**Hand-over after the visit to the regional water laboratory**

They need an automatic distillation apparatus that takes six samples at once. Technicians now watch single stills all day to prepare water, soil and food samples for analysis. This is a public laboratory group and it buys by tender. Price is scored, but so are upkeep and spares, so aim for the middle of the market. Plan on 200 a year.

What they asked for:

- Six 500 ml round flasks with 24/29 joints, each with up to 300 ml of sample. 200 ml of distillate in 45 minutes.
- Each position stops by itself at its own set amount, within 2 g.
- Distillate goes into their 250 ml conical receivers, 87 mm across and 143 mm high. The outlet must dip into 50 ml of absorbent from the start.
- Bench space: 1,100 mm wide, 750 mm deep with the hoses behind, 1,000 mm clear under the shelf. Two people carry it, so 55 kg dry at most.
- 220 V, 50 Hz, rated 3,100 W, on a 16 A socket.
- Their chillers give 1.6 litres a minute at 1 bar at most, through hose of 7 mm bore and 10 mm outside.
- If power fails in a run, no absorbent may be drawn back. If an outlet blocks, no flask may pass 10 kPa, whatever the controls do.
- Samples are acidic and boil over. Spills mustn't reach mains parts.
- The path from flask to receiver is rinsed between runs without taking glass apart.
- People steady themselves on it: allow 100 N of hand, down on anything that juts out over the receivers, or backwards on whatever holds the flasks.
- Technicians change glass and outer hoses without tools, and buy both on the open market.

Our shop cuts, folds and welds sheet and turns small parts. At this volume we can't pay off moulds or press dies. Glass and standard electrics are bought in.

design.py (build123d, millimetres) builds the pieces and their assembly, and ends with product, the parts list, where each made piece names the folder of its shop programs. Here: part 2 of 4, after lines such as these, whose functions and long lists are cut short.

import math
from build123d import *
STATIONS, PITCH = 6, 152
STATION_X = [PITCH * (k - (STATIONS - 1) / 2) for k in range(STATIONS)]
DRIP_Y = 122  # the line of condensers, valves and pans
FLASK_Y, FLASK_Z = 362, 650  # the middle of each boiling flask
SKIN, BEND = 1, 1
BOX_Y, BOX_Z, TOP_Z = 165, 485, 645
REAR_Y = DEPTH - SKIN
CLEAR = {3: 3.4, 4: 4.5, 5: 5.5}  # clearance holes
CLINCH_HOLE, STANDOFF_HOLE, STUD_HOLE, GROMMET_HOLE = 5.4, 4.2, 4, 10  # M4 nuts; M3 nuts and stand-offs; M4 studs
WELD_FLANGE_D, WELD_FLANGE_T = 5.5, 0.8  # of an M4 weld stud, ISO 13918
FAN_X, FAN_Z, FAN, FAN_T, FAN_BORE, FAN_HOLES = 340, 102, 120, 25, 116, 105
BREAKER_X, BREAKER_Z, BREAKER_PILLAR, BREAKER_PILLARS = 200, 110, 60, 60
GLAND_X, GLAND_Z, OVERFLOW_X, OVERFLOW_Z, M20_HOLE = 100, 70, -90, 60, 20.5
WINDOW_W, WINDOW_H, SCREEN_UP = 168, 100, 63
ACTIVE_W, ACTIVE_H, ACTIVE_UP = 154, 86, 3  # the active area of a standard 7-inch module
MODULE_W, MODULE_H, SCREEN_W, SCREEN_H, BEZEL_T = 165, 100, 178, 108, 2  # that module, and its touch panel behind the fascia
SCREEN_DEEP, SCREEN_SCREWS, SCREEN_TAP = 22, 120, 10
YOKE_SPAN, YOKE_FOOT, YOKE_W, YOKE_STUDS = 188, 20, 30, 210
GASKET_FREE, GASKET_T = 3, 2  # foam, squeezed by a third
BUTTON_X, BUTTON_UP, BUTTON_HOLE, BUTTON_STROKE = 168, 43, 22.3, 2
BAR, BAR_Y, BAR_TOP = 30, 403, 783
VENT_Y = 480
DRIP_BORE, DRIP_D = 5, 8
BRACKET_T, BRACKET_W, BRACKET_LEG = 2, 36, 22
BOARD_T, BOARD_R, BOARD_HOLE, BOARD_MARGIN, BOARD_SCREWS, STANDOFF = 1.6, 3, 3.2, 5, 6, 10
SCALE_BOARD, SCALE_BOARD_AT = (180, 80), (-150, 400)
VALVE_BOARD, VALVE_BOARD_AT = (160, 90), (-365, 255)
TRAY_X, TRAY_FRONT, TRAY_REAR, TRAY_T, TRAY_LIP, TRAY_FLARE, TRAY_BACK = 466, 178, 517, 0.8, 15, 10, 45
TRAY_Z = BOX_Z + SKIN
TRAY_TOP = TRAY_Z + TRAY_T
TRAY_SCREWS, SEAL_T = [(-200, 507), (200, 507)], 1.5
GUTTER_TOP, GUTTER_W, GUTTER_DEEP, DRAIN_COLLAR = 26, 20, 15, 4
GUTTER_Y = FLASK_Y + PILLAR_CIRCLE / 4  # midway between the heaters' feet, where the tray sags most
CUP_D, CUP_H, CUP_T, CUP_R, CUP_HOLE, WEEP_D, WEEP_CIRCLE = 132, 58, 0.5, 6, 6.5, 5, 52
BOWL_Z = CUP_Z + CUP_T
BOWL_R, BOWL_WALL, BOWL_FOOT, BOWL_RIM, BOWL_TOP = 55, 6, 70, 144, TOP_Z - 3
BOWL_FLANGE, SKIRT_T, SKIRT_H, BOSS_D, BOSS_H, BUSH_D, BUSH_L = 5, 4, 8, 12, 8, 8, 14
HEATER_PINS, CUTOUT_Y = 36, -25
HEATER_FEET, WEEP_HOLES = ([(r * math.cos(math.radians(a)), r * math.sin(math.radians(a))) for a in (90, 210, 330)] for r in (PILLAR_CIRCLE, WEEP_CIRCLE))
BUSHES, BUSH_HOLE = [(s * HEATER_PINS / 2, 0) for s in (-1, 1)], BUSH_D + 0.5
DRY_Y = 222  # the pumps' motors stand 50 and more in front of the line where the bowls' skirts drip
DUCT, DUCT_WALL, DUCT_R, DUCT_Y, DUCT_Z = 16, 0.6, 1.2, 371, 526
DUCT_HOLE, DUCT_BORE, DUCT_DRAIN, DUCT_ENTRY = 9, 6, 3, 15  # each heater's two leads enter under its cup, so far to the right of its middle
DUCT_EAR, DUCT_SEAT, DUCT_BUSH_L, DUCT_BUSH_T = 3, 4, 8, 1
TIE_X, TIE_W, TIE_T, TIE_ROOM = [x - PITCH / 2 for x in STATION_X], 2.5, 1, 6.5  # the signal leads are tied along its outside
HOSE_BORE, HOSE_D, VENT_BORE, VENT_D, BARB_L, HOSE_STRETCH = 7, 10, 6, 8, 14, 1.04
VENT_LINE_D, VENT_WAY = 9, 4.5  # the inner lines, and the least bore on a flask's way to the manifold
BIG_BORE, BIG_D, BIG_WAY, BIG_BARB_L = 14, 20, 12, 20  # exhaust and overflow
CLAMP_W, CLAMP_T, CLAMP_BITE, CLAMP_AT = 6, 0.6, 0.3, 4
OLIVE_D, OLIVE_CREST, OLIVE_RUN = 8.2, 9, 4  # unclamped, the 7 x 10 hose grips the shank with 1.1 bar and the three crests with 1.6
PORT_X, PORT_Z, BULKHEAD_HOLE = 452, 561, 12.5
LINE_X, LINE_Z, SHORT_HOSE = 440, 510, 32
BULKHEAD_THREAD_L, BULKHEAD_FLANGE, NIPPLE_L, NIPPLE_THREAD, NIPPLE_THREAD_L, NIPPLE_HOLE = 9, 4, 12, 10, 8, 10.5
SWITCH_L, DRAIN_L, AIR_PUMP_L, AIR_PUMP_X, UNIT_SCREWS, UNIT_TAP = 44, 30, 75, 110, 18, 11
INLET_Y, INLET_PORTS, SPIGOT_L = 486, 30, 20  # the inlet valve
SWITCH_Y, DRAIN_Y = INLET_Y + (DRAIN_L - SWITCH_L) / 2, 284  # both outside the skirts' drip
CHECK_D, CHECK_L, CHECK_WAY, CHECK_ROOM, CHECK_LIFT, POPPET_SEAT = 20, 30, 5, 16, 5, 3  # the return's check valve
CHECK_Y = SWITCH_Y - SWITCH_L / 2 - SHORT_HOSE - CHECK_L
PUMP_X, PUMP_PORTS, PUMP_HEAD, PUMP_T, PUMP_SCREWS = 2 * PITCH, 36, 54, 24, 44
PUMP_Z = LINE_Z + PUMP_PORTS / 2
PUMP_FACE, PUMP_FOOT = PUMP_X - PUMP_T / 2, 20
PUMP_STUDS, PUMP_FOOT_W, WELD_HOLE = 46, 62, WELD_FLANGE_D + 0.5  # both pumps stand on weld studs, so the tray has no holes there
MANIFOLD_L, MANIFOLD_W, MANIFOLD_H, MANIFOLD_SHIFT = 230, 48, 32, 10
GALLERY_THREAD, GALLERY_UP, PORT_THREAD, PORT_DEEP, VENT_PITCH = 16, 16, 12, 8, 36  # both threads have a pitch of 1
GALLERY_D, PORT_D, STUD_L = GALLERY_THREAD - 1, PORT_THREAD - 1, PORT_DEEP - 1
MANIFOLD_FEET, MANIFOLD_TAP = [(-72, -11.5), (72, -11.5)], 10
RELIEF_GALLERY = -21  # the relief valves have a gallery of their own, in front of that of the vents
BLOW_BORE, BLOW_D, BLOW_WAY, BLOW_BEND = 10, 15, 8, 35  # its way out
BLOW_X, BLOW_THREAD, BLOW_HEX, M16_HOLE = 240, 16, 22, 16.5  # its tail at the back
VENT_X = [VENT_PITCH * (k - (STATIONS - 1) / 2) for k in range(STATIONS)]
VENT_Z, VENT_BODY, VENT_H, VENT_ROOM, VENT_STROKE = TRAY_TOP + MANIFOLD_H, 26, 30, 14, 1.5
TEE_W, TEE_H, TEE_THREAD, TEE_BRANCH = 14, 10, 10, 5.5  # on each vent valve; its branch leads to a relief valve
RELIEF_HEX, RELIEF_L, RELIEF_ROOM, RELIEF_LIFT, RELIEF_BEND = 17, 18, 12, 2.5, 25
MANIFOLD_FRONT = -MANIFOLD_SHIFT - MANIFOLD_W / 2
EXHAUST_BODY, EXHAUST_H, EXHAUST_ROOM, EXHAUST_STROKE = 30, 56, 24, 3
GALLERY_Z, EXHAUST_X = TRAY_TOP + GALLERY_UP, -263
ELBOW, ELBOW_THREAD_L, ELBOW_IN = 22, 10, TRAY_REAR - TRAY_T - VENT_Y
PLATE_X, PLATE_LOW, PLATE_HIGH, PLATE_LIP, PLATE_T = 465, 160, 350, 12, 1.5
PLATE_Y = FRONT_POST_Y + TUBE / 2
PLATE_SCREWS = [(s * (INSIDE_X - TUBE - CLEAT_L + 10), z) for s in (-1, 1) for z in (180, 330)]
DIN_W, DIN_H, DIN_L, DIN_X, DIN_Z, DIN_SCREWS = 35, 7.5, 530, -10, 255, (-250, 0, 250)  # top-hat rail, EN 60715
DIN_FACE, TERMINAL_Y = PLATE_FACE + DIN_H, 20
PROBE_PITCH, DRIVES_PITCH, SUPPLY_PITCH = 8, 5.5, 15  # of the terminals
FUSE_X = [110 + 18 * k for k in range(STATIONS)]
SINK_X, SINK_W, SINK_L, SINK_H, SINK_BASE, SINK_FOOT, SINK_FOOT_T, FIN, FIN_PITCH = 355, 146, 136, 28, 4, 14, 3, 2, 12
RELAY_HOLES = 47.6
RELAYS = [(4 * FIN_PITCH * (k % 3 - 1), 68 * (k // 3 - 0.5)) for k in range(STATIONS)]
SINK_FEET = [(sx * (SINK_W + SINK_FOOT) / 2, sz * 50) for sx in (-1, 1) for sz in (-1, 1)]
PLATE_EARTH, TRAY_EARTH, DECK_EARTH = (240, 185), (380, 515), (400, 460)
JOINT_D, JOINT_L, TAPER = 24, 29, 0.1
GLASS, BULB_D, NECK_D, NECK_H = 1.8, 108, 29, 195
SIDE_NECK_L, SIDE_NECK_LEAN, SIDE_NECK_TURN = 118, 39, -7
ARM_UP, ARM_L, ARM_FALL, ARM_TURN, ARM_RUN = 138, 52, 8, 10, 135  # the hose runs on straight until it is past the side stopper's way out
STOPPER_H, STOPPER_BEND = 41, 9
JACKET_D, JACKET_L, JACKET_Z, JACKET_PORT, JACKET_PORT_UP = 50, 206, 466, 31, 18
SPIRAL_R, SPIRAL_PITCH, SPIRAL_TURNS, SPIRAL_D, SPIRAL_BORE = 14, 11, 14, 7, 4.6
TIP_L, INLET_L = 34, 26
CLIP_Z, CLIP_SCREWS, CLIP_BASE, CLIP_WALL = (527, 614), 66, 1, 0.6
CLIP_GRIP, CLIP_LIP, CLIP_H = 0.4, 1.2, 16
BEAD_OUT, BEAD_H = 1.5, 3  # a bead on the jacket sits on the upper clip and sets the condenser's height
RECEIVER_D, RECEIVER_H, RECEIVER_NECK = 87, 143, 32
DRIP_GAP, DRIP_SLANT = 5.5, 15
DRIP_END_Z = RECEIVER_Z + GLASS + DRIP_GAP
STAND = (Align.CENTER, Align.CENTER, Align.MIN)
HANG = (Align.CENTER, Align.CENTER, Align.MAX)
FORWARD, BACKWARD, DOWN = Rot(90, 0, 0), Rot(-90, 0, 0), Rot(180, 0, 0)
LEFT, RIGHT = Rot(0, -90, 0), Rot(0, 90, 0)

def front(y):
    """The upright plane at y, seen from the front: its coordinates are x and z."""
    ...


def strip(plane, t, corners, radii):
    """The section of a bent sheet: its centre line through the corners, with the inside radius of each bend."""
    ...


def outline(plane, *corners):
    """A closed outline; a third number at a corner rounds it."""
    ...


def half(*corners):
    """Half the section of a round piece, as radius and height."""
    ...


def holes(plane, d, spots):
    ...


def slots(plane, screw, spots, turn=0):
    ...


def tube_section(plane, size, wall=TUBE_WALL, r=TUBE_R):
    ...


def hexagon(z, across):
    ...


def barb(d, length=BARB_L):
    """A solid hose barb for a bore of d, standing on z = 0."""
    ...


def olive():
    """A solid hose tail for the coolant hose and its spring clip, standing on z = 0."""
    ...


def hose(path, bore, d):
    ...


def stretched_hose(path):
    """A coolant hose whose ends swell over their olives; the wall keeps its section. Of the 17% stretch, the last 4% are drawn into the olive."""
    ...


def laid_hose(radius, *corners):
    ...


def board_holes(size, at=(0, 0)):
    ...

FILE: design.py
def make_duct_grommet():
    bore, r, t = DUCT_BORE / 2, DUCT_HOLE / 2, DUCT_WALL
    with BuildPart() as part:
        revolve(half((bore, -t - 2), (r - 0.4, -t - 2), (r + 0.6, -t), (r, -t), (r, 0), (r + 2, 0), (r + 2, 2, 1), (bore, 2)), Axis.Z)
    return part.part


def make_duct_bush():  # lines the duct's mouth, where the leads turn down
    inside = DUCT - 2 * DUCT_WALL
    with BuildPart() as part:
        extrude(tube_section(Plane.YZ, inside, DUCT_BUSH_T, DUCT_BUSH_T + 0.6), -DUCT_BUSH_L)
        extrude(tube_section(Plane.YZ, DUCT, DUCT_WALL + DUCT_BUSH_T, DUCT_WALL + DUCT_BUSH_T + 0.6), 2)
        fillet(part.faces().sort_by(Axis.X)[-1].inner_wires()[0].edges(), 0.5)
    return part.part


def make_duct_tie():
    with BuildPart() as part:
        with BuildSketch(Plane.YZ):
            RectangleRounded(DUCT + 2 * (TIE_ROOM + TIE_T), DUCT + 2 * TIE_T, 2 + TIE_T)
            with Locations((-DUCT / 2 - TIE_ROOM - 2, 0)):
                Rectangle(4, 5)
            RectangleRounded(DUCT + 2 * TIE_ROOM, DUCT, 2, mode=Mode.SUBTRACT)
        extrude(amount=TIE_W / 2, both=True)
    return part.part


CUP_HOLES = ((CLEAR[4], HEATER_FEET + [(0, CUTOUT_Y)]), (BUSH_HOLE, BUSHES), (WEEP_D, WEEP_HOLES))


def make_reflector_cup():
    r, t = CUP_D / 2, CUP_T
    with BuildPart() as part:
        revolve(half((CUP_HOLE / 2, 0), (r + t, 0, CUP_R + t), (r + t, CUP_H), (r, CUP_H), (r, t, CUP_R), (CUP_HOLE / 2, t)), Axis.Z)
        for d, spots in CUP_HOLES:
            extrude(holes(Plane.XY, d, spots), t, mode=Mode.SUBTRACT)
    return part.part


BOWL_MID = FLASK_Z - BULB_D / 2 + BOWL_R - BOWL_Z
BOWL_H, BOSSES = BOWL_TOP - BOWL_Z, HEATER_FEET + [(0, CUTOUT_Y), (0, 0)]


def bowl_body():
    with BuildSketch(Plane.XZ) as section:
        with Locations((0, BOWL_MID)):
            Circle(BOWL_R + BOWL_WALL)
        with Locations((0, BOWL_H)):
            Rectangle(BOWL_FOOT, BOWL_H - BOSS_H, align=(Align.CENTER, Align.MAX))
            Rectangle(BOWL_RIM, BOWL_FLANGE, align=(Align.CENTER, Align.MAX))
        with Locations((BOWL_RIM / 2, BOWL_H)):  # a skirt sheds a boil-over outside the cup
            Rectangle(SKIRT_T, BOWL_FLANGE + SKIRT_H, align=Align.MAX)
        Rectangle(BOWL_RIM, BOWL_H, align=Align.MIN, mode=Mode.INTERSECT)
    return section.sketch


def make_heater_bowl():
    with BuildPart() as part:
        revolve(bowl_body(), Axis.Z)
        with Locations((0, 0, BOWL_MID)):
            Sphere(BOWL_R, mode=Mode.SUBTRACT)
        extrude(holes(Plane.XY, BOSS_D, BOSSES), BOSS_H)  # only these touch the cup
        extrude(holes(Plane.XY, 4, HEATER_FEET + [(0, CUTOUT_Y)]), 10, mode=Mode.SUBTRACT)  # M4 inserts
        extrude(holes(Plane.XY, 6, [(0, 0)]), 13, mode=Mode.SUBTRACT)  # thermocouple well
        extrude(holes(Plane.XY.offset(BOSS_H), BUSH_D, BUSHES), -BOSS_H - BUSH_L)  # the leads are potted in these
    return part.part


def make_insulation():
    r, top, hub = CUP_D / 2 - 0.3, BOWL_H - BOWL_FLANGE, BOWL_FOOT / 2 + 0.5
    with BuildPart() as part:
        revolve(half((0, 0), (r, 0, CUP_R + 1), (r, top), (hub, top), (hub, BOSS_H), (0, BOSS_H)), Axis.Z)
        with Locations((0, 0, BOWL_MID)):
            Sphere(BOWL_R + BOWL_WALL + 0.5, mode=Mode.SUBTRACT)
        extrude(holes(Plane.XY, BOSS_D + 1, BOSSES), BOSS_H, mode=Mode.SUBTRACT)
        extrude(holes(Plane.XY, BUSH_D + 1, BUSHES), BOSS_H, mode=Mode.SUBTRACT)
    return part.part


def make_thermocouple():
    with BuildPart() as part:
        extrude(hexagon(0, 9), -5)
        Cylinder(3, 11, align=STAND)
        Cylinder(2, 22, align=HANG)
    return part.part


def make_cutout():
    with BuildPart() as part:
        extrude(hexagon(0, 16), -3)
        Cylinder(7.8, 12, align=HANG)
        Cylinder(2, 7, align=STAND)
        with Locations((-5, 0, -12), (5, 0, -12)):
            Cylinder(2.5, 8, align=HANG)
    return part.part


GALLERIES = ((0, GALLERY_D, GALLERY_THREAD), (RELIEF_GALLERY, PORT_D, PORT_THREAD))  # of the vents and of the reliefs: place, bore and end threads


def make_manifold():
    with BuildPart() as part:
        with Locations((0, -MANIFOLD_SHIFT)):
            Box(MANIFOLD_L, MANIFOLD_W, MANIFOLD_H, align=STAND)
        for y, bore, tap in GALLERIES:
            extrude(holes(Plane.YZ, bore, [(y, GALLERY_UP)]), MANIFOLD_L / 2, both=True, mode=Mode.SUBTRACT)
            for side in (-1, 1):
                extrude(holes(Plane.YZ.offset(side * MANIFOLD_L / 2), tap, [(y, GALLERY_UP)]), -side * PORT_DEEP, mode=Mode.SUBTRACT)  # M16 x 1, M12 x 1
        with Locations(*[(x, 0, MANIFOLD_H) for x in VENT_X]):
            CounterBoreHole(PORT_D / 2, PORT_THREAD / 2, PORT_DEEP, MANIFOLD_H - GALLERY_UP)  # M12 x 1
        with Locations(*[Pos(x, MANIFOLD_FRONT, GALLERY_UP) * FORWARD for x in VENT_X]):
            CounterBoreHole(PORT_D / 2, PORT_THREAD / 2, PORT_DEEP, RELIEF_GALLERY - MANIFOLD_FRONT)  # M12 x 1, for the relief valves
        extrude(holes(Plane.XY, 4, MANIFOLD_FEET), MANIFOLD_TAP, mode=Mode.SUBTRACT)  # M4
        extrude(holes(Plane.XY, 3.3, MANIFOLD_FEET), MANIFOLD_TAP + 3, mode=Mode.SUBTRACT)
    return part.part


VENT_SEAT, VENT_ROOF, VALVE_HEX, SOCKET_OUT, SOCKET_DOWN = 4, 22, 6, 3, 16


def straight_valve(thread, d, high, way, room, tail=None):
    """A solenoid valve that stands on its stud; the hexagon under its hose tail, or round its tapped port, takes a socket."""
    with BuildPart() as part:
        revolve(half((0, -STUD_L), (thread / 2, -STUD_L), (thread / 2, 0), (d / 2, 0), (d / 2, high - VALVE_HEX, 1.5), (0, high - VALVE_HEX)), Axis.Z)
        extrude(hexagon(high, thread + 5), -VALVE_HEX)
        with Locations((0, 0, high)):
            if tail:
                add(tail)
            else:
                Cylinder(TEE_THREAD / 2, STUD_L, align=HANG, mode=Mode.SUBTRACT)
        with Locations((0, -d / 2, high - SOCKET_DOWN)):
            Box(8, 2 * SOCKET_OUT, 8)
        Hole(way / 2)
        with Locations((0, 0, VENT_SEAT)):
            Cylinder(room / 2, VENT_ROOF - VENT_SEAT, align=STAND, mode=Mode.SUBTRACT)
    return part.part


def valve_plunger(way, room, stroke):
    """Open, it lets the flow by along two flats and through a slot in its top."""
    with BuildPart() as part:
        with Locations((0, 0, VENT_ROOF)):
            Cylinder(room / 2 - 0.1, VENT_ROOF - VENT_SEAT - stroke, align=HANG)
            Box(way + 2, room, 2 * VENT_ROOF, mode=Mode.INTERSECT)
            Box(room, way, way, mode=Mode.SUBTRACT)
    return part.part


def make_vent_valve():
    return straight_valve(PORT_THREAD, VENT_BODY, VENT_H, VENT_WAY, VENT_ROOM)


def make_vent_plunger():
    return valve_plunger(VENT_WAY, VENT_ROOM, VENT_STROKE)


def make_vent_tee():
    branch = Pos(0, 0, TEE_BRANCH) * FORWARD
    with BuildPart() as part:
        extrude(hexagon(0, TEE_W), TEE_H)
        Cylinder(TEE_THREAD / 2, STUD_L - 1, align=HANG)
        with Locations((0, 0, TEE_H), branch * Pos(0, 0, TEE_W / 2)):
            add(barb(VENT_BORE, NIPPLE_L))
        Hole(VENT_WAY / 2)
        with Locations(branch):
            Cylinder(VENT_WAY / 2, TEE_W / 2 + NIPPLE_L, align=STAND, mode=Mode.SUBTRACT)
    return part.part


def poppet(length, way, room, lift):
    """Shut on its seat in a valve whose inlet face is z = 0; lifted, it lets the flow by along two flats and through a slot in its back."""
    with BuildPart() as part:
        with Locations((0, 0, length - POPPET_SEAT - lift)):
            Cylinder(room / 2 - 0.1, length - 2 * POPPET_SEAT - lift, align=HANG)
            Box(way + 2, room, 2 * length, mode=Mode.INTERSECT)
            Box(room, way, way, align=HANG, mode=Mode.SUBTRACT)
    return part.part


def make_relief_valve():  # bypasses the vent valve and the exhaust valve
    with BuildPart() as part:
        extrude(hexagon(0, RELIEF_HEX), RELIEF_L)
        with Locations((0, 0, RELIEF_L)):
            Cylinder(PORT_THREAD / 2, STUD_L, align=STAND)
        with Locations(DOWN):
            add(barb(VENT_BORE, NIPPLE_L))
        Hole(VENT_WAY / 2)
        with Locations((0, 0, RELIEF_L / 2)):
            Cylinder(RELIEF_ROOM / 2, RELIEF_L - 2 * POPPET_SEAT, mode=Mode.SUBTRACT)
    return part.part


def make_relief_poppet():
    return poppet(RELIEF_L, VENT_WAY, RELIEF_ROOM, RELIEF_LIFT)


def make_check_valve():  # keeps the chiller's return from running back to the drain
    with BuildPart() as part:
        Cylinder(CHECK_D / 2, CHECK_L, align=STAND)
        chamfer(part.edges().filter_by(GeomType.CIRCLE), 1)
        with Locations(DOWN, (0, 0, CHECK_L)):
            add(barb(HOSE_BORE))
        Hole(CHECK_WAY / 2)
        with Locations((0, 0, CHECK_L / 2)):
            Cylinder(CHECK_ROOM / 2, CHECK_L - 2 * POPPET_SEAT, mode=Mode.SUBTRACT)
    return part.part


def make_check_poppet():
    return poppet(CHECK_L, CHECK_WAY, CHECK_ROOM, CHECK_LIFT)


def make_exhaust_valve():  # its bore has more area than those of all six vents
    return straight_valve(GALLERY_THREAD, EXHAUST_BODY, EXHAUST_H, BIG_WAY, EXHAUST_ROOM, barb(BIG_BORE, BIG_BARB_L))


def make_exhaust_plunger():
    return valve_plunger(BIG_WAY, EXHAUST_ROOM, EXHAUST_STROKE)


FITTING_H = 5


def make_rinse_barb():
    with BuildPart() as part:
        extrude(hexagon(0, 22), FITTING_H)
        Cylinder(GALLERY_THREAD / 2, STUD_L, align=HANG)
        with Locations((0, 0, FITTING_H)):
            add(barb(HOSE_BORE))
        Hole(2.5)
    return part.part


def make_relief_barb():
    with BuildPart() as part:
        extrude(hexagon(0, 14), FITTING_H)
        Cylinder(PORT_THREAD / 2, STUD_L, align=HANG)
        with Locations((0, 0, FITTING_H)):
            add(barb(BLOW_BORE))
        Hole(BLOW_WAY / 2)
    return part.part


def make_gallery_plug():  # lies flush; its taper is not drawn
    with BuildPart() as part:
        Cylinder(PORT_THREAD / 2, STUD_L, align=HANG)
        extrude(hexagon(0, 6), -4, mode=Mode.SUBTRACT)
    return part.part


def make_relief_bulkhead():
    with BuildPart() as part:
        extrude(hexagon(0, BLOW_HEX), BULKHEAD_FLANGE)
        Cylinder(BLOW_THREAD / 2, BULKHEAD_THREAD_L, align=HANG)
        with Locations((0, 0, BULKHEAD_FLANGE), Pos(0, 0, -BULKHEAD_THREAD_L) * DOWN):
            add(barb(BLOW_BORE))
        Hole(BLOW_WAY / 2)
    return part.part


def make_tray_drain():  # welded under the gutter, so that nothing stands above its floor
    with BuildPart() as part:
        Cylinder(BIG_BORE / 2 + 0.5, DRAIN_COLLAR, align=HANG)
        with Locations(Pos(0, 0, -DRAIN_COLLAR) * DOWN):
            add(barb(BIG_BORE, BIG_BARB_L))
        Hole(BIG_WAY / 2)
    return part.part


def make_elbow_bulkhead():  # its flange bears inside the wall, at z = 0
    with BuildPart() as part:
        extrude(hexagon(0, 24), -BULKHEAD_FLANGE)
        Cylinder(10, ELBOW_THREAD_L, align=STAND)
        Cylinder(9, ELBOW_IN, align=HANG)
        with Locations((0, 0, -ELBOW_IN)):
            Box(ELBOW, ELBOW, ELBOW)
        with Locations((0, 0, ELBOW_THREAD_L), Pos(ELBOW / 2, 0, -ELBOW_IN) * RIGHT):
            add(barb(BIG_BORE, BIG_BARB_L))
        extrude(holes(Plane.XY.offset(-ELBOW_IN - 7), BIG_WAY + 0.5, [(0, 0)]), 2 * ELBOW_IN, mode=Mode.SUBTRACT)
        extrude(holes(Plane.YZ, BIG_WAY, [(0, -ELBOW_IN)]), ELBOW + BIG_BARB_L, mode=Mode.SUBTRACT)
    return part.part


def make_bulkhead():
    with BuildPart() as part:
        extrude(hexagon(0, 15), BULKHEAD_FLANGE)
        Cylinder(6, BULKHEAD_THREAD_L, align=HANG)
        with Locations((0, 0, BULKHEAD_FLANGE)):
            add(olive())
        with Locations(Pos(0, 0, -BULKHEAD_THREAD_L) * DOWN):
            add(barb(HOSE_BORE))
        Hole(2.5)
    return part.part


def make_deck_nipple():
    with BuildPart() as part:
        extrude(hexagon(0, 14), BULKHEAD_FLANGE)
        Cylinder(NIPPLE_THREAD / 2, NIPPLE_THREAD_L, align=HANG)
        with Locations((0, 0, BULKHEAD_FLANGE), Pos(0, 0, -NIPPLE_THREAD_L) * DOWN):
            add(barb(VENT_BORE, NIPPLE_L))
        Hole(VENT_WAY / 2)
    return part.part


LINE_UP, UNIT_H = LINE_Z - TRAY_TOP, 36
UNIT_HOLES = [(s * UNIT_SCREWS / 2, 0) for s in (-1, 1)]


def rear_tail():
    """A spigot that reaches through the tray's wall and the rear cover, with an olive for the chiller's or the drain's hose."""
    with BuildPart() as part:
        Cylinder(BULKHEAD_HOLE / 2 - 0.5, SPIGOT_L, align=STAND)
        with Locations((0, 0, SPIGOT_L)):
            add(olive())
    return part.part


def line_unit(length, tail):
    """A body that stands on the tray, with a barb in front and a tail behind."""
    with BuildPart() as part:
        Box(DRAIN_L, length, UNIT_H, align=STAND)
        fillet(part.edges().filter_by(Axis.Z), 3)
        with Locations(Pos(0, -length / 2, LINE_UP) * FORWARD):
            add(barb(HOSE_BORE))
        with Locations(Pos(0, length / 2, LINE_UP) * BACKWARD):
            add(tail)
        extrude(holes(Plane.XZ, 5, [(0, LINE_UP)]), length + SPIGOT_L, both=True, mode=Mode.SUBTRACT)
        extrude(holes(Plane.XY, 4, UNIT_HOLES), UNIT_TAP, mode=Mode.SUBTRACT)
    return part.part


def make_flow_switch():
    with BuildPart() as part:
        add(line_unit(SWITCH_L, rear_tail()))
        with Locations((0, 0, UNIT_H)):
            Box(10, 26, 6, align=STAND)
    return part.part


def make_drain_valve():
    with BuildPart() as part:
        add(line_unit(DRAIN_L, barb(HOSE_BORE)))
        with Locations((0, 0, UNIT_H)):
            Cylinder(12, 30, align=STAND)
        with Locations(Pos(DRAIN_L / 2, 0, LINE_UP) * RIGHT):
            add(barb(HOSE_BORE))
        extrude(holes(Plane.YZ.offset(8), 5, [(0, LINE_UP)]), DRAIN_L, mode=Mode.SUBTRACT)  # the air port is shut at rest
    return part.part


def make_inlet_valve():  # drawn switched on; off, it shuts the supply and opens the jackets to its second port, the drain
    ports = [(0, LINE_UP), (INLET_PORTS, LINE_UP)]
    with BuildPart() as part:
        with Locations((INLET_PORTS / 2, 0)):
            Box(INLET_PORTS + DRAIN_L, DRAIN_L, UNIT_H, align=STAND)
        fillet(part.edges().filter_by(Axis.Z), 3)
        with Locations((INLET_PORTS / 2, 0, UNIT_H)):
            Cylinder(12, 30, align=STAND)
        with Locations(*[Pos(x, DRAIN_L / 2, z) * BACKWARD for x, z in ports]):
            add(rear_tail())
        with Locations(Pos(0, -DRAIN_L / 2, LINE_UP) * FORWARD):
            add(barb(HOSE_BORE))
        extrude(holes(Plane.XZ, 5, ports[:1]), 2 * DRAIN_L, both=True, mode=Mode.SUBTRACT)
        extrude(holes(Plane.XZ, 5, ports[1:]), -2 * DRAIN_L, mode=Mode.SUBTRACT)
        extrude(holes(Plane.XY, 4, UNIT_HOLES), UNIT_TAP, mode=Mode.SUBTRACT)
    return part.part


AIR_INTAKE, INTAKE_L = Pos(14 - AIR_PUMP_L / 2, 0, LINE_UP + 16), 32
STUD_PAIR = (-PUMP_STUDS / 2, PUMP_STUDS / 2)


def make_air_pump():
    with BuildPart() as part:
        Box(34, 20, 12, align=STAND)
        Box(20, PUMP_FOOT_W, BRACKET_T, align=STAND)
        extrude(holes(Plane.YZ.offset(-AIR_PUMP_L / 2), 27, [(0, LINE_UP)]), 40)
        extrude(holes(Plane.YZ.offset(AIR_PUMP_L / 2), 24, [(0, LINE_UP)]), -40)
        with Locations(Pos(-AIR_PUMP_L / 2, 0, LINE_UP) * LEFT):
            add(barb(HOSE_BORE))
        with Locations(AIR_INTAKE):
            Cylinder(5, 8, align=HANG)
            add(barb(HOSE_BORE))
            Cylinder(2.5, BARB_L, align=STAND, mode=Mode.SUBTRACT)
        extrude(holes(Plane.YZ.offset(-AIR_PUMP_L / 2 + 5), 5, [(0, LINE_UP)]), -30, mode=Mode.SUBTRACT)
        extrude(holes(Plane.XY, WELD_HOLE, [(0, y) for y in STUD_PAIR]), BRACKET_T, mode=Mode.SUBTRACT)
    return part.part


def make_air_filter():
    with BuildPart() as part:
        revolve(half((0, BARB_L), (5, BARB_L), (12, BARB_L + 4, 1), (12, BARB_L + 12, 2), (0, BARB_L + 12)), Axis.Z)
        with Locations(Pos(0, 0, BARB_L) * DOWN):
            add(barb(HOSE_BORE))
        Cylinder(2.5, BARB_L + 4, align=STAND, mode=Mode.SUBTRACT)
    return part.part


PUMP_MOTOR_D, PUMP_MOTOR_L = 32, 62
PUMP_HOLES = [(s * PUMP_SCREWS / 2, s * PUMP_SCREWS / 2) for s in (-1, 1)]


def make_rinse_pump():  # about x, its mounting face at x = 0
    r, mid = PUMP_PORTS / 2, PUMP_T / 2
    path = laid_hose(r - 0.01, (mid, PUMP_HEAD / 2 + BARB_L, -r), (mid, -r, -r), (mid, -r, r), (mid, PUMP_HEAD / 2 + BARB_L, r))
    with BuildPart() as part:
        with BuildSketch(Plane.YZ):
            RectangleRounded(PUMP_HEAD, PUMP_HEAD, 5)
        extrude(amount=PUMP_T)
        extrude(holes(Plane.YZ, PUMP_MOTOR_D, [(0, 0)]), -PUMP_MOTOR_L)
        with Locations(*[Pos(mid, PUMP_HEAD / 2, z) * BACKWARD for z in (-r, r)]):
            add(barb(HOSE_BORE))
        add(hose(path, 0, 5), mode=Mode.SUBTRACT)
        extrude(holes(Plane.YZ.offset(4), 28.4, [(0, 0)]), PUMP_T, mode=Mode.SUBTRACT)
        extrude(holes(Plane.YZ.offset(4), 6.1, [(0, 0)]), -24, mode=Mode.SUBTRACT)
        extrude(holes(Plane.YZ, 3, PUMP_HOLES), 8, mode=Mode.SUBTRACT)
    return part.part


def make_pump_rotor():
    with BuildPart() as part:
        extrude(holes(Plane.YZ.offset(-19.9), 6, [(0, 0)]), 40)
        extrude(holes(Plane.YZ.offset(4.1), 26, [(0, 0)]), 2)
        with BuildSketch(Plane.YZ.offset(6.1)):
            with PolarLocations(9, 3):
                Circle(5)
        extrude(amount=14)
    return part.part


def make_pump_bracket():
    t, low = BRACKET_T, TRAY_TOP - PUMP_Z
    with BuildPart() as part:
        extrude(strip(Plane.XZ, t, [(-t / 2, PUMP_HEAD / 2 + 1), (-t / 2, low + t / 2), (-PUMP_FOOT - 8, low + t / 2)], [BEND]), PUMP_FOOT_W / 2, both=True)
        extrude(holes(Plane.YZ, PUMP_MOTOR_D + 0.6, [(0, 0)]), -t, mode=Mode.SUBTRACT)
        extrude(holes(Plane.YZ, CLEAR[3], PUMP_HOLES), -t, mode=Mode.SUBTRACT)
        extrude(holes(Plane.XY.offset(low), WELD_HOLE, [(-PUMP_FOOT, y) for y in STUD_PAIR]), t, mode=Mode.SUBTRACT)
    return part.part


# ---------------------------------------------------------------- glassware

LIP, CONE_END = 2, JOINT_D - TAPER * JOINT_L


def neck(length):
    """The outside and the inside of a neck that ends in a ground socket."""
    r = NECK_D / 2
    outside = half((0, 0), (r, 0), (r, length - 4), (r + LIP, length - 4, 1.5), (r + LIP, length, 1.5), (0, length))
    inside = half((0, 0), (r - GLASS, 0), (r - GLASS, length - JOINT_L - 6), (CONE_END / 2, length - JOINT_L), (JOINT_D / 2, length), (0, length))
    with BuildPart() as glass:
        revolve(outside, Axis.Z)
    with BuildPart() as room:
        revolve(inside, Axis.Z)
    return glass.part, room.part


SIDE_NECK = Rot(0, 0, SIDE_NECK_TURN) * Rot(SIDE_NECK_LEAN, 0, 0)
SIDE_ARM = Pos(0, 0, ARM_UP) * Rot(0, 0, ARM_TURN) * Rot(90 + ARM_FALL, 0, 0)


def make_boiling_flask():
    (main, main_room), (side, side_room) = neck(NECK_H), neck(SIDE_NECK_L)
    with BuildPart() as part:
        Sphere(BULB_D / 2, rotation=(0, 0, 90))
        add(main, rotation=(0, 0, 90))
        with Locations(SIDE_NECK):
            add(side)
        with Locations(SIDE_ARM):
            Cylinder(HOSE_BORE / 2 + 1, ARM_L - BARB_L, align=STAND)
            with Locations((0, 0, ARM_L - BARB_L)):
                add(barb(HOSE_BORE))
            Cylinder(2.5, ARM_L, align=STAND, mode=Mode.SUBTRACT)
        Sphere(BULB_D / 2 - GLASS, rotation=(0, 0, 90), mode=Mode.SUBTRACT)
        add(main_room, rotation=(0, 0, 90), mode=Mode.SUBTRACT)
        with Locations(SIDE_NECK):
            add(side_room, mode=Mode.SUBTRACT)
    return part.part


def make_top_stopper():
    r, end = JOINT_D / 2, CONE_END / 2
    bend = [(0, 0, 20), (0, 0, STOPPER_H), (0, STOPPER_BEND + 1, STOPPER_H)]
    with BuildPart() as part:
        revolve(half((0, -JOINT_L), (end, -JOINT_L), (r, 0), (10, 4), (10, 25, 6), (0, 25)), Axis.Z)
        add(hose(laid_hose(STOPPER_BEND, *bend), 0, VENT_D))
        with Locations(Pos(bend[-1]) * BACKWARD):
            add(barb(VENT_BORE, NIPPLE_L))
        revolve(half((0, -JOINT_L), (end - 2, -JOINT_L), (8, 4), (8, 23, 4.5), (0, 23)), Axis.Z, mode=Mode.SUBTRACT)
        add(hose(laid_hose(STOPPER_BEND, *bend[:2], (0, STOPPER_BEND + 1 + NIPPLE_L, STOPPER_H)), 0, VENT_WAY), mode=Mode.SUBTRACT)
    return part.part

def make_side_stopper():
    r, end = JOINT_D / 2, CONE_END / 2
    with BuildPart() as part:
        revolve(half((0, -JOINT_L), (end, -JOINT_L), (r, 0), (8, 3), (8, 5), (11, 7, 1.5), (11, 12, 2.5), (0, 12)), Axis.Z)
        revolve(half((0, -JOINT_L + 2), (end - 2, -JOINT_L + 2), (r - 2, -1), (0, 3)), Axis.Z, mode=Mode.SUBTRACT)
    return part.part


SPIRAL_Z = (JACKET_L - SPIRAL_TURNS * SPIRAL_PITCH) / 2
SPIRAL_END = 6
JACKET_PORTS = [Pos(0, 0, JACKET_PORT_UP) * LEFT, Pos(0, 0, JACKET_L - JACKET_PORT_UP) * RIGHT]


def make_condenser():
    r, top, seat = JACKET_D / 2, JACKET_L, CLIP_Z[1] + CLIP_H / 2 - JACKET_Z
    with BuildPart() as part:
        revolve(half((0, BARB_L - TIP_L), (DRIP_D / 2, BARB_L - TIP_L), (5.5, -8), (7, 0, 3), (r, 3, 11), (r, top - 3, 11), (7, top, 3), (5, top + 6),
                     (5, top + INLET_L - BARB_L), (0, top + INLET_L - BARB_L)), Axis.Z)
        revolve(half((0, seat), (r + BEAD_OUT, seat, 0.4), (r + BEAD_OUT, seat + BEAD_H, 1.2), (0, seat + BEAD_H)), Axis.Z)
        with Locations(Pos(0, 0, BARB_L - TIP_L) * DOWN):
            add(barb(DRIP_BORE))
        with Locations((0, 0, top + INLET_L - BARB_L)):
            add(barb(HOSE_BORE))
        with Locations(*JACKET_PORTS):
            Cylinder(HOSE_D / 2, JACKET_PORT, align=STAND)
            with Locations((0, 0, JACKET_PORT)):
                add(olive())
            Cylinder(2.5, JACKET_PORT + BARB_L, align=STAND, mode=Mode.SUBTRACT)
        revolve(half((0, SPIRAL_END), (SPIRAL_D / 2, SPIRAL_END), (SPIRAL_D / 2, 2), (r - GLASS, 4.6, 9.5), (r - GLASS, top - 4.6, 9.5), (SPIRAL_D / 2, top - 2),
                     (SPIRAL_D / 2, top - SPIRAL_END), (0, top - SPIRAL_END)), Axis.Z, mode=Mode.SUBTRACT)
        revolve(half((0, -TIP_L), (1.7, -TIP_L), (SPIRAL_BORE / 2, 0), (SPIRAL_BORE / 2, top + INLET_L), (0, top + INLET_L)), Axis.Z, mode=Mode.SUBTRACT)
    return part.part


def make_condenser_coil():  # fused into the jacket at both ends, and drawn as a piece of its own
    r, rise = SPIRAL_R, SPIRAL_PITCH / 2
    with BuildLine() as path:
        Spline((0, 0, SPIRAL_END), (r / 2, -r * 0.6, SPIRAL_Z - 5), (r, 0, SPIRAL_Z), tangents=((0, 0, 1), (0, 1, 0)))
        for k in range(2 * SPIRAL_TURNS):
            side = (-1) ** k
            ThreePointArc((side * r, 0, SPIRAL_Z + k * rise), (0, side * math.hypot(r, rise / 2), SPIRAL_Z + (k + 0.5) * rise),
                          (-side * r, 0, SPIRAL_Z + (k + 1) * rise))
        Spline((r, 0, JACKET_L - SPIRAL_Z), (r / 2, r * 0.6, JACKET_L - SPIRAL_Z + 5), (0, 0, JACKET_L - SPIRAL_END), tangents=((0, 1, 0), (0, 0, 1)))
    return hose(path.wire(), SPIRAL_BORE, SPIRAL_D)


def make_receiver():
    r, h, throat, g = RECEIVER_D / 2 + 3, RECEIVER_H, RECEIVER_H - RECEIVER_NECK, GLASS
    with BuildPart() as part:
        revolve(half((0, 0), (r, 0, 10), (14.5, throat, 12), (16.5, h - 4), (18.5, h - 4, 1.5), (18.5, h, 1.5), (14.6, h), (14.5 - g, throat, 12 + g),
                     (r - 2.4, g, 10 - g), (0, g)), Axis.Z)  # socket 29/32
    return part.part


def pipe_clip(d, reach, width, base, high, mouth):
    """The plan of a spring-steel clip: its foot on y = 0, two legs, and the bow round a pipe at y = -reach, with a rolled lip at each end."""
    lip, r, gape = d * math.sqrt((d / mouth) ** 2 - 1), (d - CLIP_GRIP) / 2, math.degrees(math.asin(mouth / d))
    with BuildSketch(Plane.XY.offset(-high / 2)) as section:
        with Locations((0, -reach)):
            Circle(r + CLIP_WALL)
        with GridLocations(width, 0, 2, 1):
            Rectangle(CLIP_WALL, reach, align=(Align.CENTER, Align.MAX))
        Rectangle(base, CLIP_BASE, align=(Align.CENTER, Align.MAX))
        with Locations((0, -reach)):
            Circle(r, mode=Mode.SUBTRACT)
            Polygon((0, 0), (-d, -lip), (-d, -2 * d), (d, -2 * d), (d, -lip), align=None, mode=Mode.SUBTRACT)
            with PolarLocations(r + CLIP_LIP + 0.1, 2, start_angle=-90 - gape, angular_range=4 * gape):
                Circle(CLIP_LIP)
    return section.sketch


# Free, the bow is 45 across: each arm presses with 7 N, and two clips hold four times a full condenser's 5.5 N. Drawn as fitted
def make_condenser_clip():
    with BuildPart() as part:
        extrude(pipe_clip(JACKET_D, BOX_Y - DRIP_Y, 30, CLIP_SCREWS + 12, CLIP_H, 44), CLIP_H)
        extrude(holes(Plane.XZ, CLEAR[4], [(-CLIP_SCREWS / 2, 0), (CLIP_SCREWS / 2, 0)]), CLIP_BASE, mode=Mode.SUBTRACT)
    return part.part


NECK_REACH = BAR_Y - BAR / 2 - FLASK_Y


def make_neck_clip():
    with BuildPart() as part:
        extrude(pipe_clip(NECK_D, NECK_REACH, 22, 40, 20, 27), 20)
        extrude(holes(Plane.XZ, CLEAR[4], [(0, 0)]), CLIP_BASE, mode=Mode.SUBTRACT)
        extrude(holes(front(-CLIP_BASE), 9, [(0, 0)]), NECK_REACH - CLIP_BASE, mode=Mode.SUBTRACT)  # lets the screw's head through
    return part.part


# ---------------------------------------------------------------- hoses

LOW_PORT, HIGH_PORT = JACKET_Z + JACKET_PORT_UP, JACKET_Z + JACKET_L - JACKET_PORT_UP


def make_coolant_loop():
    corners = [(JACKET_PORT, 0, HIGH_PORT), (116, 0, HIGH_PORT), (15, 0, LOW_PORT), (PITCH - JACKET_PORT, 0, LOW_PORT)]
    return stretched_hose(laid_hose((33, 38), *corners))


def make_inlet_hose():
    corners = [(-PORT_X, BOX_Y - BULKHEAD_FLANGE, PORT_Z), (-PORT_X, 116, PORT_Z), (-494, 100, 534), (-476, DRIP_Y, LOW_PORT),
               (STATION_X[0] - JACKET_PORT, DRIP_Y, LOW_PORT)]
    return stretched_hose(laid_hose((26, 30, 36), *corners))


def make_outlet_hose():
    corners = [(STATION_X[-1] + JACKET_PORT, DRIP_Y, HIGH_PORT), (464, DRIP_Y, HIGH_PORT), (478, 100, 598), (PORT_X, 112, PORT_Z),
               (PORT_X, BOX_Y - BULKHEAD_FLANGE, PORT_Z)]
    return stretched_hose(laid_hose((42, 36, 28), *corners))


def make_vapour_hose():
    arm = Plane(Pos(0, FLASK_Y, FLASK_Z) * SIDE_ARM)
    start, turn = (arm.origin + arm.z_dir * run for run in (ARM_L - BARB_L, ARM_RUN))
    knee = (0, DRIP_Y, arm.origin.Z - (FLASK_Y - DRIP_Y) * math.tan(math.radians(ARM_FALL)))
    return hose(laid_hose((150, 70), start, turn, knee, (0, DRIP_Y, JACKET_Z + JACKET_L + INLET_L - BARB_L)), HOSE_BORE, HOSE_D)


def make_vent_tube():
    top = FLASK_Z + NECK_H + STOPPER_H
    corners = [(0, FLASK_Y + STOPPER_BEND + 1, top), (0, 425, top), (0, VENT_Y, 770), (0, VENT_Y, TOP_Z + BULKHEAD_FLANGE)]
    return hose(laid_hose((55, 250), *corners), VENT_BORE, VENT_D)


DRIP_L = JACKET_Z - TIP_L + BARB_L - DRIP_END_Z


def straight_hose(length, bore, d):
    with BuildPart() as part:
        Cylinder(d / 2, length, align=STAND)
        Hole(bore / 2)
    return part.part


def make_drip_tube():
    with BuildPart() as part:
        add(straight_hose(DRIP_L, DRIP_BORE, DRIP_D))
        split(bisect_by=Plane((0, DRIP_D / 2, 0.01)).rotated((-DRIP_SLANT, 0, 0)), keep=Keep.TOP)  # the glass can't shut a slanted mouth
    return part.part


def make_short_hose():
    return straight_hose(SHORT_HOSE, HOSE_BORE, HOSE_D)


def make_link_hose():  # from the drain valve to the check valve
    return straight_hose(CHECK_Y - DRAIN_Y - DRAIN_L / 2, HOSE_BORE, HOSE_D)


def make_relief_hose():
    high, root = VENT_Z + VENT_H + TEE_BRANCH, MANIFOLD_FRONT - RELIEF_L
    turn = root - NIPPLE_L - RELIEF_BEND
    return hose(laid_hose(RELIEF_BEND, (0, -TEE_W / 2, high), (0, turn, high), (0, turn, GALLERY_Z), (0, root, GALLERY_Z)), VENT_BORE, VENT_LINE_D)


PUMP_PORT_Y, REAR_BARB_Y, FRONT_BARB_Y = DRY_Y + PUMP_HEAD / 2, TRAY_REAR - BULKHEAD_THREAD_L, BOX_Y + BULKHEAD_THREAD_L
FEED_Y, EXHAUST_END = INLET_Y - DRAIN_L / 2, -MANIFOLD_L / 2 - EXHAUST_H
OVERFLOW_TOP, OVERFLOW_END = Vector(0, GUTTER_Y, TRAY_Z - GUTTER_DEEP - DRAIN_COLLAR), Vector(OVERFLOW_X, REAR_Y - ELBOW_IN, OVERFLOW_Z + ELBOW / 2)


def make_discharge_hose():
    return straight_hose(REAR_BARB_Y - PUMP_PORT_Y, HOSE_BORE, HOSE_D)


def make_feed_hose():
    corners = [(-PORT_X, FRONT_BARB_Y, PORT_Z), (-PORT_X, 210, PORT_Z), (-LINE_X, 290, LINE_Z), (-LINE_X, FEED_Y, LINE_Z)]
    return hose(laid_hose(40, *corners), HOSE_BORE, HOSE_D)


def make_return_hose():
    corners = [(PORT_X, FRONT_BARB_Y, PORT_Z), (PORT_X, 204, PORT_Z), (LINE_X, 244, LINE_Z), (LINE_X, DRAIN_Y - DRAIN_L / 2, LINE_Z)]
    return hose(laid_hose(28, *corners), HOSE_BORE, HOSE_D)


def make_air_hose():  # passes behind the rinse pump, between its two hoses
    corners = [(LINE_X - DRAIN_L / 2, DRAIN_Y, LINE_Z), (390, DRAIN_Y, LINE_Z), (340, DRAIN_Y, PUMP_Z), (250, DRAIN_Y, PUMP_Z), (190, DRY_Y, LINE_Z),
               (AIR_PUMP_X + AIR_PUMP_L / 2, DRY_Y, LINE_Z)]
    return hose(laid_hose(35, *corners), HOSE_BORE, HOSE_D)


def make_exhaust_hose():
    return straight_hose(EXHAUST_END - EXHAUST_X - ELBOW / 2, BIG_BORE, BIG_D)


def make_overflow_hose():  # takes a spill behind the electrics to a hose tail at the back
    return hose(laid_hose(100, OVERFLOW_TOP, OVERFLOW_TOP - (0, 0, 45), OVERFLOW_END + (0, 0, 45), OVERFLOW_END), BIG_BORE, BIG_D)


def make_rinse_hose():
    high, low = LINE_Z + PUMP_PORTS, GALLERY_Z
    corners = [(PUMP_X, PUMP_PORT_Y, high), (PUMP_X, VENT_Y, high), (255, VENT_Y, high), (170, VENT_Y, low), (MANIFOLD_L / 2 + FITTING_H, VENT_Y, low)]
    return hose(laid_hose(35, *corners), HOSE_BORE, HOSE_D)


def make_blow_off_hose():  # lies level, so that no water stands in it
    y = VENT_Y + RELIEF_GALLERY
    corners = [(MANIFOLD_L / 2 + FITTING_H, y, GALLERY_Z), (BLOW_X, y, GALLERY_Z), (BLOW_X, REAR_BARB_Y, GALLERY_Z)]
    return hose(laid_hose(BLOW_BEND, *corners), BLOW_BORE, BLOW_D)


def vent_line(k):
    """From the tee of vent valve k to the nipple of its station; the line that goes furthest lies lowest."""
    root = VENT_Z + VENT_H + TEE_H
    level = root + 29 + (VENT_LINE_D + 1) * (STATIONS - 1 - k)
    corners = [(VENT_X[k], 0, root), (VENT_X[k], 0, level), (STATION_X[k], 0, level), (STATION_X[k], 0, TOP_Z - NIPPLE_THREAD_L)]
    return hose(laid_hose(17, *corners), VENT_BORE, VENT_LINE_D)


def make_inner_vent_line():
    return vent_line(3)


def make_middle_vent_line():
    return vent_line(4)


def make_outer_vent_line():
    return vent_line(5)


# ---------------------------------------------------------------- screen and button

SCREEN_FACE = -SKIN - GASKET_T
SCREEN_HOLES, YOKE_HOLES = ([(s * span / 2, 0) for s in (-1, 1)] for span in (SCREEN_SCREWS, YOKE_STUDS))


def make_touchscreen():
    with BuildPart() as part:
        with BuildSketch(Plane.XY.offset(SCREEN_FACE)):
            RectangleRounded(SCREEN_W, SCREEN_H, 1.5)
        extrude(amount=-BEZEL_T)
        with BuildSketch(Plane.XY.offset(SCREEN_FACE)):
            RectangleRounded(MODULE_W, MODULE_H, 2)
        extrude(amount=-SCREEN_DEEP - SCREEN_FACE)
        with Locations((0, ACTIVE_UP, SCREEN_FACE)):
            Box(ACTIVE_W, ACTIVE_H, 1, align=HANG, mode=Mode.SUBTRACT)
        with Locations((-40, -30, -SCREEN_DEEP)):  # supply and RS-485 plug
            Box(22, 9, 8, align=HANG)
        extrude(holes(Plane.XY.offset(-SCREEN_DEEP), 4, SCREEN_HOLES), SCREEN_TAP, mode=Mode.SUBTRACT)
    return part.part


def make_display_panel():
    with BuildPart() as part:
        with Locations((0, ACTIVE_UP, SCREEN_FACE)):
            Box(ACTIVE_W, ACTIVE_H, 1, align=HANG)
    return part.part


def make_screen_gasket():  # self-adhesive closed-cell EPDM
    with BuildPart() as part:
        with BuildSketch():
            RectangleRounded(SCREEN_W, SCREEN_H, 1.5)
            RectangleRounded(WINDOW_W, WINDOW_H, 2, mode=Mode.SUBTRACT)
        extrude(amount=GASKET_FREE)
    return part.part


def make_screen_yoke():  # its feet come home on the fascia as the gasket reaches its squeeze
    t, x = BRACKET_T, YOKE_SPAN / 2
    side = [(x, -SCREEN_DEEP - t / 2), (x, -SKIN - t / 2), (x + YOKE_FOOT, -SKIN - t / 2)]
    with BuildPart() as part:
        extrude(strip(Plane.XZ, t, [(-x, z) for x, z in side[::-1]] + side, [BEND] * 4), YOKE_W / 2, both=True)
        extrude(holes(Plane.XY.offset(-SCREEN_DEEP), CLEAR[4], SCREEN_HOLES), -t, mode=Mode.SUBTRACT)
        extrude(holes(Plane.XY.offset(-SKIN), WELD_HOLE, YOKE_HOLES), -t, mode=Mode.SUBTRACT)
    return part.part


BUTTON_L = 34


def make_button_body():
    with BuildPart() as part:
        revolve(half((8.1, 2), (11.5, 2), (12.5, 0.6), (12.5, 0), (11, 0), (11, -16), (9.5, -16), (9.5, -BUTTON_L), (0, -BUTTON_L), (0, -10), (9.1, -10), (9.1, -6),
                     (8.1, -6)), Axis.Z)
    return part.part


def make_button_cap():
    with BuildPart() as part:
        revolve(half((0, 2.5), (8, 2.5, 0.6), (8, -6), (9, -6), (9, BUTTON_STROKE - 10), (0, BUTTON_STROKE - 10)), Axis.Z)
    return part.part


# ---------------------------------------------------------------- electrics

VALVE_BOARD_HOLES = board_holes(VALVE_BOARD, VALVE_BOARD_AT)
PLATE_NUTS = [(DIN_X + x, DIN_Z) for x in DIN_SCREWS] + [(SINK_X + x, DIN_Z + z) for x, z in SINK_FEET]


def make_electrical_plate():
    t, mid = PLATE_T, PLATE_Y + PLATE_T / 2
    line = [(PLATE_Y - PLATE_LIP, PLATE_LOW), (mid, PLATE_LOW), (mid, PLATE_HIGH), (PLATE_Y - PLATE_LIP, PLATE_HIGH)]
    with BuildPart() as part:
        extrude(strip(Plane.YZ, t, line, [t, t]), PLATE_X, both=True)
        extrude(slots(front(PLATE_Y), 5, PLATE_SCREWS), -t, mode=Mode.SUBTRACT)
        for d, spots in ((CLINCH_HOLE, PLATE_NUTS), (STANDOFF_HOLE, VALVE_BOARD_HOLES), (STUD_HOLE, [PLATE_EARTH])):
            extrude(holes(front(PLATE_Y), d, spots), -t, mode=Mode.SUBTRACT)
    return part.part


def sink_section():
    """The corners of the extrusion: the base on top, the fins below it, a foot at each side."""
    edge, root = SINK_W / 2, SINK_H - SINK_BASE
    side = [(edge - FIN, root), (edge - FIN, 0), (edge + SINK_FOOT, 0), (edge + SINK_FOOT, SINK_FOOT_T), (edge, SINK_FOOT_T), (edge, SINK_H)]
    fins = [(x + dx, y) for x in (FIN_PITCH * (k - 4.5) for k in range(10)) for dx, y in ((-FIN / 2, root), (-FIN / 2, 4), (FIN / 2, 4), (FIN / 2, root))]
    return fins + side + [(-x, y) for x, y in side[::-1]]


RELAY_SCREWS = [(x, z + s * RELAY_HOLES / 2) for x, z in RELAYS for s in (-1, 1)]


def make_heat_sink():
    with BuildPart() as part:
        extrude(outline(Plane.XY, *sink_section()), SINK_L / 2, both=True)
        extrude(holes(Plane.XZ, CLEAR[4], SINK_FEET), -SINK_FOOT_T, mode=Mode.SUBTRACT)
        extrude(holes(front(SINK_H), 4, RELAY_SCREWS), SINK_BASE, mode=Mode.SUBTRACT)  # M4
    return part.part


RELAY_H, RELAY_TERMINAL = 23, (14, 21)


def make_relay():
    with BuildPart() as part:
        with Locations(BACKWARD):
            Box(44, 58, RELAY_H, align=STAND)
            with Locations((0, 29, 3), (0, -29, 3)):
                Box(11, 22, RELAY_H, align=STAND, mode=Mode.SUBTRACT)
            with Locations((0, 0, RELAY_H)), GridLocations(2 * RELAY_TERMINAL[0], 2 * RELAY_TERMINAL[1], 2, 2):
                Box(11, 11, 4, align=HANG, mode=Mode.SUBTRACT)
                with Locations((0, 0, -4)):
                    Cylinder(3.5, 3, align=STAND)
        extrude(holes(Plane.XZ, CLEAR[4], [(0, -RELAY_HOLES / 2), (0, RELAY_HOLES / 2)]), -3, mode=Mode.SUBTRACT)
    return part.part


def din_rail(length, screws):
    side = [(13.5, 0), (13.5, DIN_H - 1), (DIN_W / 2, DIN_H - 1), (DIN_W / 2, DIN_H), (12.5, DIN_H), (12.5, 1)]
    with BuildPart() as part:
        extrude(outline(Plane.YZ, *[(y, z) for z, y in side], *[(y, -z) for z, y in side[::-1]]), length / 2, both=True)
        extrude(holes(Plane.XZ, CLEAR[4], [(x, 0) for x in screws]), -1, mode=Mode.SUBTRACT)
    return part.part


def make_din_rail():
    return din_rail(DIN_L, DIN_SCREWS)


def make_breaker_rail():
    return din_rail(BREAKER_PILLARS + 16, (-BREAKER_PILLARS / 2, BREAKER_PILLARS / 2))


def din_unit(width, height, shoulder, nose, poles, pitch):
    """A module that snaps on the rail, whose face is y = 0, with a row of screw terminals above and below."""
    side = [(0, DIN_W / 2 + 0.05), (-1.05, DIN_W / 2 + 0.05), (-1.05, DIN_W / 2 - 0.6), (-4, DIN_W / 2 + 0.5), (-4, height / 2), (shoulder, height / 2),
            (shoulder, 22.5), (nose, 22.5)]
    row = [pitch * (k - (poles - 1) / 2) for k in range(poles)]
    with BuildPart() as part:
        extrude(outline(Plane.YZ, *side, *[(y, -z) for y, z in side[::-1]]), width / 2, both=True)
        for up in (-1, 1):
            extrude(holes(Plane.XY.offset(up * height / 2), 4.5, [(x, TERMINAL_Y) for x in row]), -up * 6, mode=Mode.SUBTRACT)
            extrude(holes(front(shoulder), 4.5, [(x, up * (height / 2 - 5)) for x in row]), 3, mode=Mode.SUBTRACT)
    return part.part


def make_plc():
    return din_unit(150, 90, 55, 70, 18, 7.5)


def make_temperature_module():
    return din_unit(54, 90, 55, 70, STATIONS, PROBE_PITCH)


def make_drive_relay():
    return din_unit(17.5, 90, 45, 60, 3, DRIVES_PITCH)


def make_power_supply():
    return din_unit(105, 90, 42, 52, 6, SUPPLY_PITCH)


def make_contactor():
    return din_unit(36, 84, 45, 60, 3, 11)


def make_fuse_holder():
    return din_unit(17.5, 80, 42, 58, 1, 0)


BUSBAR_Z, BUSBAR_H = DIN_Z + 40, 9


def make_busbar():
    with BuildPart() as part:
        with Locations(((FUSE_X[0] + FUSE_X[-1]) / 2, 0)):
            Box(FUSE_X[-1] - FUSE_X[0] + 16, 10, BUSBAR_H, align=STAND)
        extrude(holes(Plane.XY, 4.5, [(x, 0) for x in FUSE_X]), -5.5)
    return part.part


def make_wire_saddle():
    with BuildPart() as part:
        with BuildSketch():
            with Locations((9.5, 0)):
                RectangleRounded(17, 40, 3)
                RectangleRounded(14, 37, 1.5, mode=Mode.SUBTRACT)
        extrude(amount=2.5, both=True)
        Box(2, 40, 20, align=(Align.MIN, Align.CENTER, Align.CENTER))
    return part.part


def make_neutral_block():
    return din_unit(44, 60, 32, 36, STATIONS, 6.5)


def make_breaker():
    with BuildPart() as part:
        add(din_unit(36, 84, 45, 60, 2, 18))
        with Locations((0, 60, 4)):
            Box(30, 16, 6)
    return part.part


def make_fan():
    with BuildPart() as part:
        with BuildSketch():
            RectangleRounded(FAN, FAN, 4)
            Circle(FAN_BORE / 2, mode=Mode.SUBTRACT)
            with GridLocations(FAN_HOLES, FAN_HOLES, 2, 2):
                Circle(2, mode=Mode.SUBTRACT)
        extrude(amount=FAN_T)
        with Locations((0, 0, FAN_T)):
            Cylinder(21, 3, align=HANG)
            Cylinder(10, 18, align=HANG)
            Box(FAN - 1, 4, 3, align=HANG)
            Box(4, FAN - 1, 3, align=HANG)
    return part.part


def make_impeller():
    with BuildPart() as part:
        with PolarLocations(37, 7), Locations((0, 0, 12)):
            Box(37, 28, 1.5, rotation=(32, 0, 0))
        with Locations((0, 0, 3)):
            Cylinder(23, FAN_T - 6.1, align=STAND)
        with Locations((0, 0, FAN_T)):
            Cylinder(10.05, 18.1, align=HANG, mode=Mode.SUBTRACT)
    return part.part


def bare_board(size):
    with BuildPart() as part:
        with BuildSketch():
            RectangleRounded(*size, BOARD_R)
            with Locations(*board_holes(size)):
                Circle(BOARD_HOLE / 2, mode=Mode.SUBTRACT)
        extrude(amount=BOARD_T)
    return part.part


def make_scale_board():
    return bare_board(SCALE_BOARD)


def make_valve_board():
    return bare_board(VALVE_BOARD)


CORD_D = 10


def make_gland():
    with BuildPart() as part:
        extrude(hexagon(0, 24), 5)
        revolve(half((0, -9), (10, -9), (10, 0), (10, 7), (11.5, 7), (11.5, 28, 5), (0, 28)), Axis.Z)
        Hole(CORD_D / 2)
    return part.part


def make_mains_plug():
    with BuildPart() as part:
        Box(42, 28, 42, align=STAND)
        fillet(part.edges().filter_by(Axis.Y), 8)
        with Locations(Pos(0, 0, 12) * RIGHT):
            Cylinder(8, 45, align=STAND)
        with Locations((0, 14, 32), Pos(-9.5, 14, 15) * Rot(0, 30, 0), Pos(9.5, 14, 15) * Rot(0, -30, 0)):  # GB 1002, 16 A
            Box(1.8, 20, 8, align=(Align.CENTER, Align.MIN, Align.CENTER))
    return part.part


def make_earth_lug():
    with BuildPart() as part:
        Cylinder(4.5, 0.8, align=STAND)
        with Locations((9, 0, 0)):
            Box(12, 5, 0.8, align=STAND)
            with Locations((4, 0, 0)):
                Box(8, 5, 4.5, align=STAND)
        Hole(2.15)
    return part.part


# ---------------------------------------------------------------- standard parts


def pan_screw(d, length):
    """ISO 7045."""
    head, high = {3: (5.6, 2.4), 4: (8, 3.1), 4.8: (9.1, 3.9), 5: (9.5, 3.7)}[d]
    with BuildPart() as part:
        revolve(half((0, -length), (0.38 * d, -length), (d / 2, 0.12 * d - length), (d / 2, 0), (head / 2, 0), (head / 2, high, 0.6 * high), (0, high)), Axis.Z)
        with Locations((0, 0, high)):
            for turn in (0, 90):
                Box(0.55 * head, 0.2 * d, 0.6 * high, rotation=(0, 0, turn), align=HANG, mode=Mode.SUBTRACT)
    return part.part


def make_sealing_screw():  # with its captive washer, whose face is z = 0
    with BuildPart() as part:
        with Locations((0, 0, SEAL_T)):
            add(pan_screw(4, 10))
        Cylinder(4.5, SEAL_T, align=STAND)
    return part.part


def cap_screw(d, length):
    """ISO 4762."""
    head, key = {4: (7, 3), 5: (8.5, 4)}[d]
    with BuildPart() as part:
        revolve(half((0, -length), (0.38 * d, -length), (d / 2, 0.12 * d - length), (d / 2, 0), (head / 2, 0), (head / 2, d, 0.1 * d), (0, d)), Axis.Z)
        extrude(hexagon(d, key), -0.55 * d, mode=Mode.SUBTRACT)
    return part.part


def make_pan_screw():
    with BuildPart() as part:
        revolve(half((0, -12), (1.6, -12), (2, -11.6), (2, -2.48), (4.48, 0), (0, 0)), Axis.Z)
        extrude(hexagon(0, 2.5), -1.8, mode=Mode.SUBTRACT)
    return part.part


def make_stop_screw():
    with BuildPart() as part:
        revolve(half((0, -12), (1.55, -12), (2, -11.5), (2, 0), (0, 0)), Axis.Z)
        extrude(hexagon(0, 2), -2.5, mode=Mode.SUBTRACT)
    return part.part


def nut(d, across, high):
    r, edge = across / 2, min(0.06 * across, high / 3)
    with BuildPart() as part:
        extrude(hexagon(0, across), high)
        revolve(half((d / 2, 0), (r, 0), (1.2 * r, edge), (1.2 * r, high - edge), (r, high), (d / 2, high)), Axis.Z, mode=Mode.INTERSECT)
    return part.part


def ring(bore, *steps):
    """A bush of the given bore, from steps of (diameter, from z, to z)."""
    with BuildPart() as part:
        revolve(half((bore / 2, steps[0][1]), *[(d / 2, z) for d, *ends in steps for z in ends], (bore / 2, steps[-1][2])), Axis.Z)
    return part.part


def rod(d, length, lead):
    with BuildPart() as part:
        Cylinder(d / 2, length, align=STAND)
        chamfer(part.edges().sort_by(Axis.Z)[-1], lead)
    return part.part


def pillar(d, across, length, stud=0):
    """A hexagonal spacer, tapped at both ends or with a stud on top."""
    with BuildPart() as part:
        extrude(hexagon(0, across), length)
        Cylinder(d / 2, 12, align=STAND, mode=Mode.SUBTRACT)
        with Locations((0, 0, length)):
            if stud:
                Cylinder(d / 2, stud, align=STAND)
            else:
                Cylinder(d / 2, 12, align=HANG, mode=Mode.SUBTRACT)
    return part.part


def make_weld_stud():
    with BuildPart() as part:
        add(rod(4, 12, 0.45))
        Cylinder(WELD_FLANGE_D / 2, WELD_FLANGE_T, align=STAND)
    return part.part


def make_flange_nut():
    with BuildPart() as part:
        add(nut(4, 7, 4.6))
        add(ring(4, (10, 0, 1)))
    return part.part


def ear_clamp(d):
    """Closed on a hose of diameter d; the ear points along x."""
    r = d / 2 - CLAMP_BITE
    with BuildPart() as part:
        with BuildSketch():
            Circle(r + CLAMP_T)
            with Locations((r + 1.5, 0)):
                RectangleRounded(4, 6, 1)
            Circle(r, mode=Mode.SUBTRACT)
        extrude(amount=CLAMP_W / 2, both=True)
    return part.part


def make_hose_clip():
    """Closed on a coolant hose that an olive stretches; its two thumb tabs point along x."""
    r = math.sqrt((OLIVE_D / HOSE_STRETCH) ** 2 + HOSE_D**2 - HOSE_BORE**2) / 2 - CLAMP_BITE
    with BuildPart() as part:
        with BuildSketch():
            Circle(r + CLAMP_T)
            with Locations((r + 4, 0)), GridLocations(0, 5, 1, 2):
                Rectangle(9, 1)
            Circle(r, mode=Mode.SUBTRACT)
        extrude(amount=CLAMP_W / 2, both=True)
    return part.part


def make_e_clip():
    with BuildPart() as part:
        with BuildSketch():
            Circle(18.5 / 2)
            Circle(9 / 2, mode=Mode.SUBTRACT)
            Rectangle(10, 7.7, align=(Align.MIN, Align.CENTER), mode=Mode.SUBTRACT)
        extrude(amount=1.1)
    return part.part


def make_grommet():
    r = GROMMET_HOLE / 2
    with BuildPart() as part:
        revolve(half((2, -SKIN - 3), (r - 0.5, -SKIN - 3), (r + 0.6, -SKIN), (r, -SKIN), (r, 0), (r + 2, 0), (r + 2, 3, 1.5), (2, 3)), Axis.Z)
    return part.part
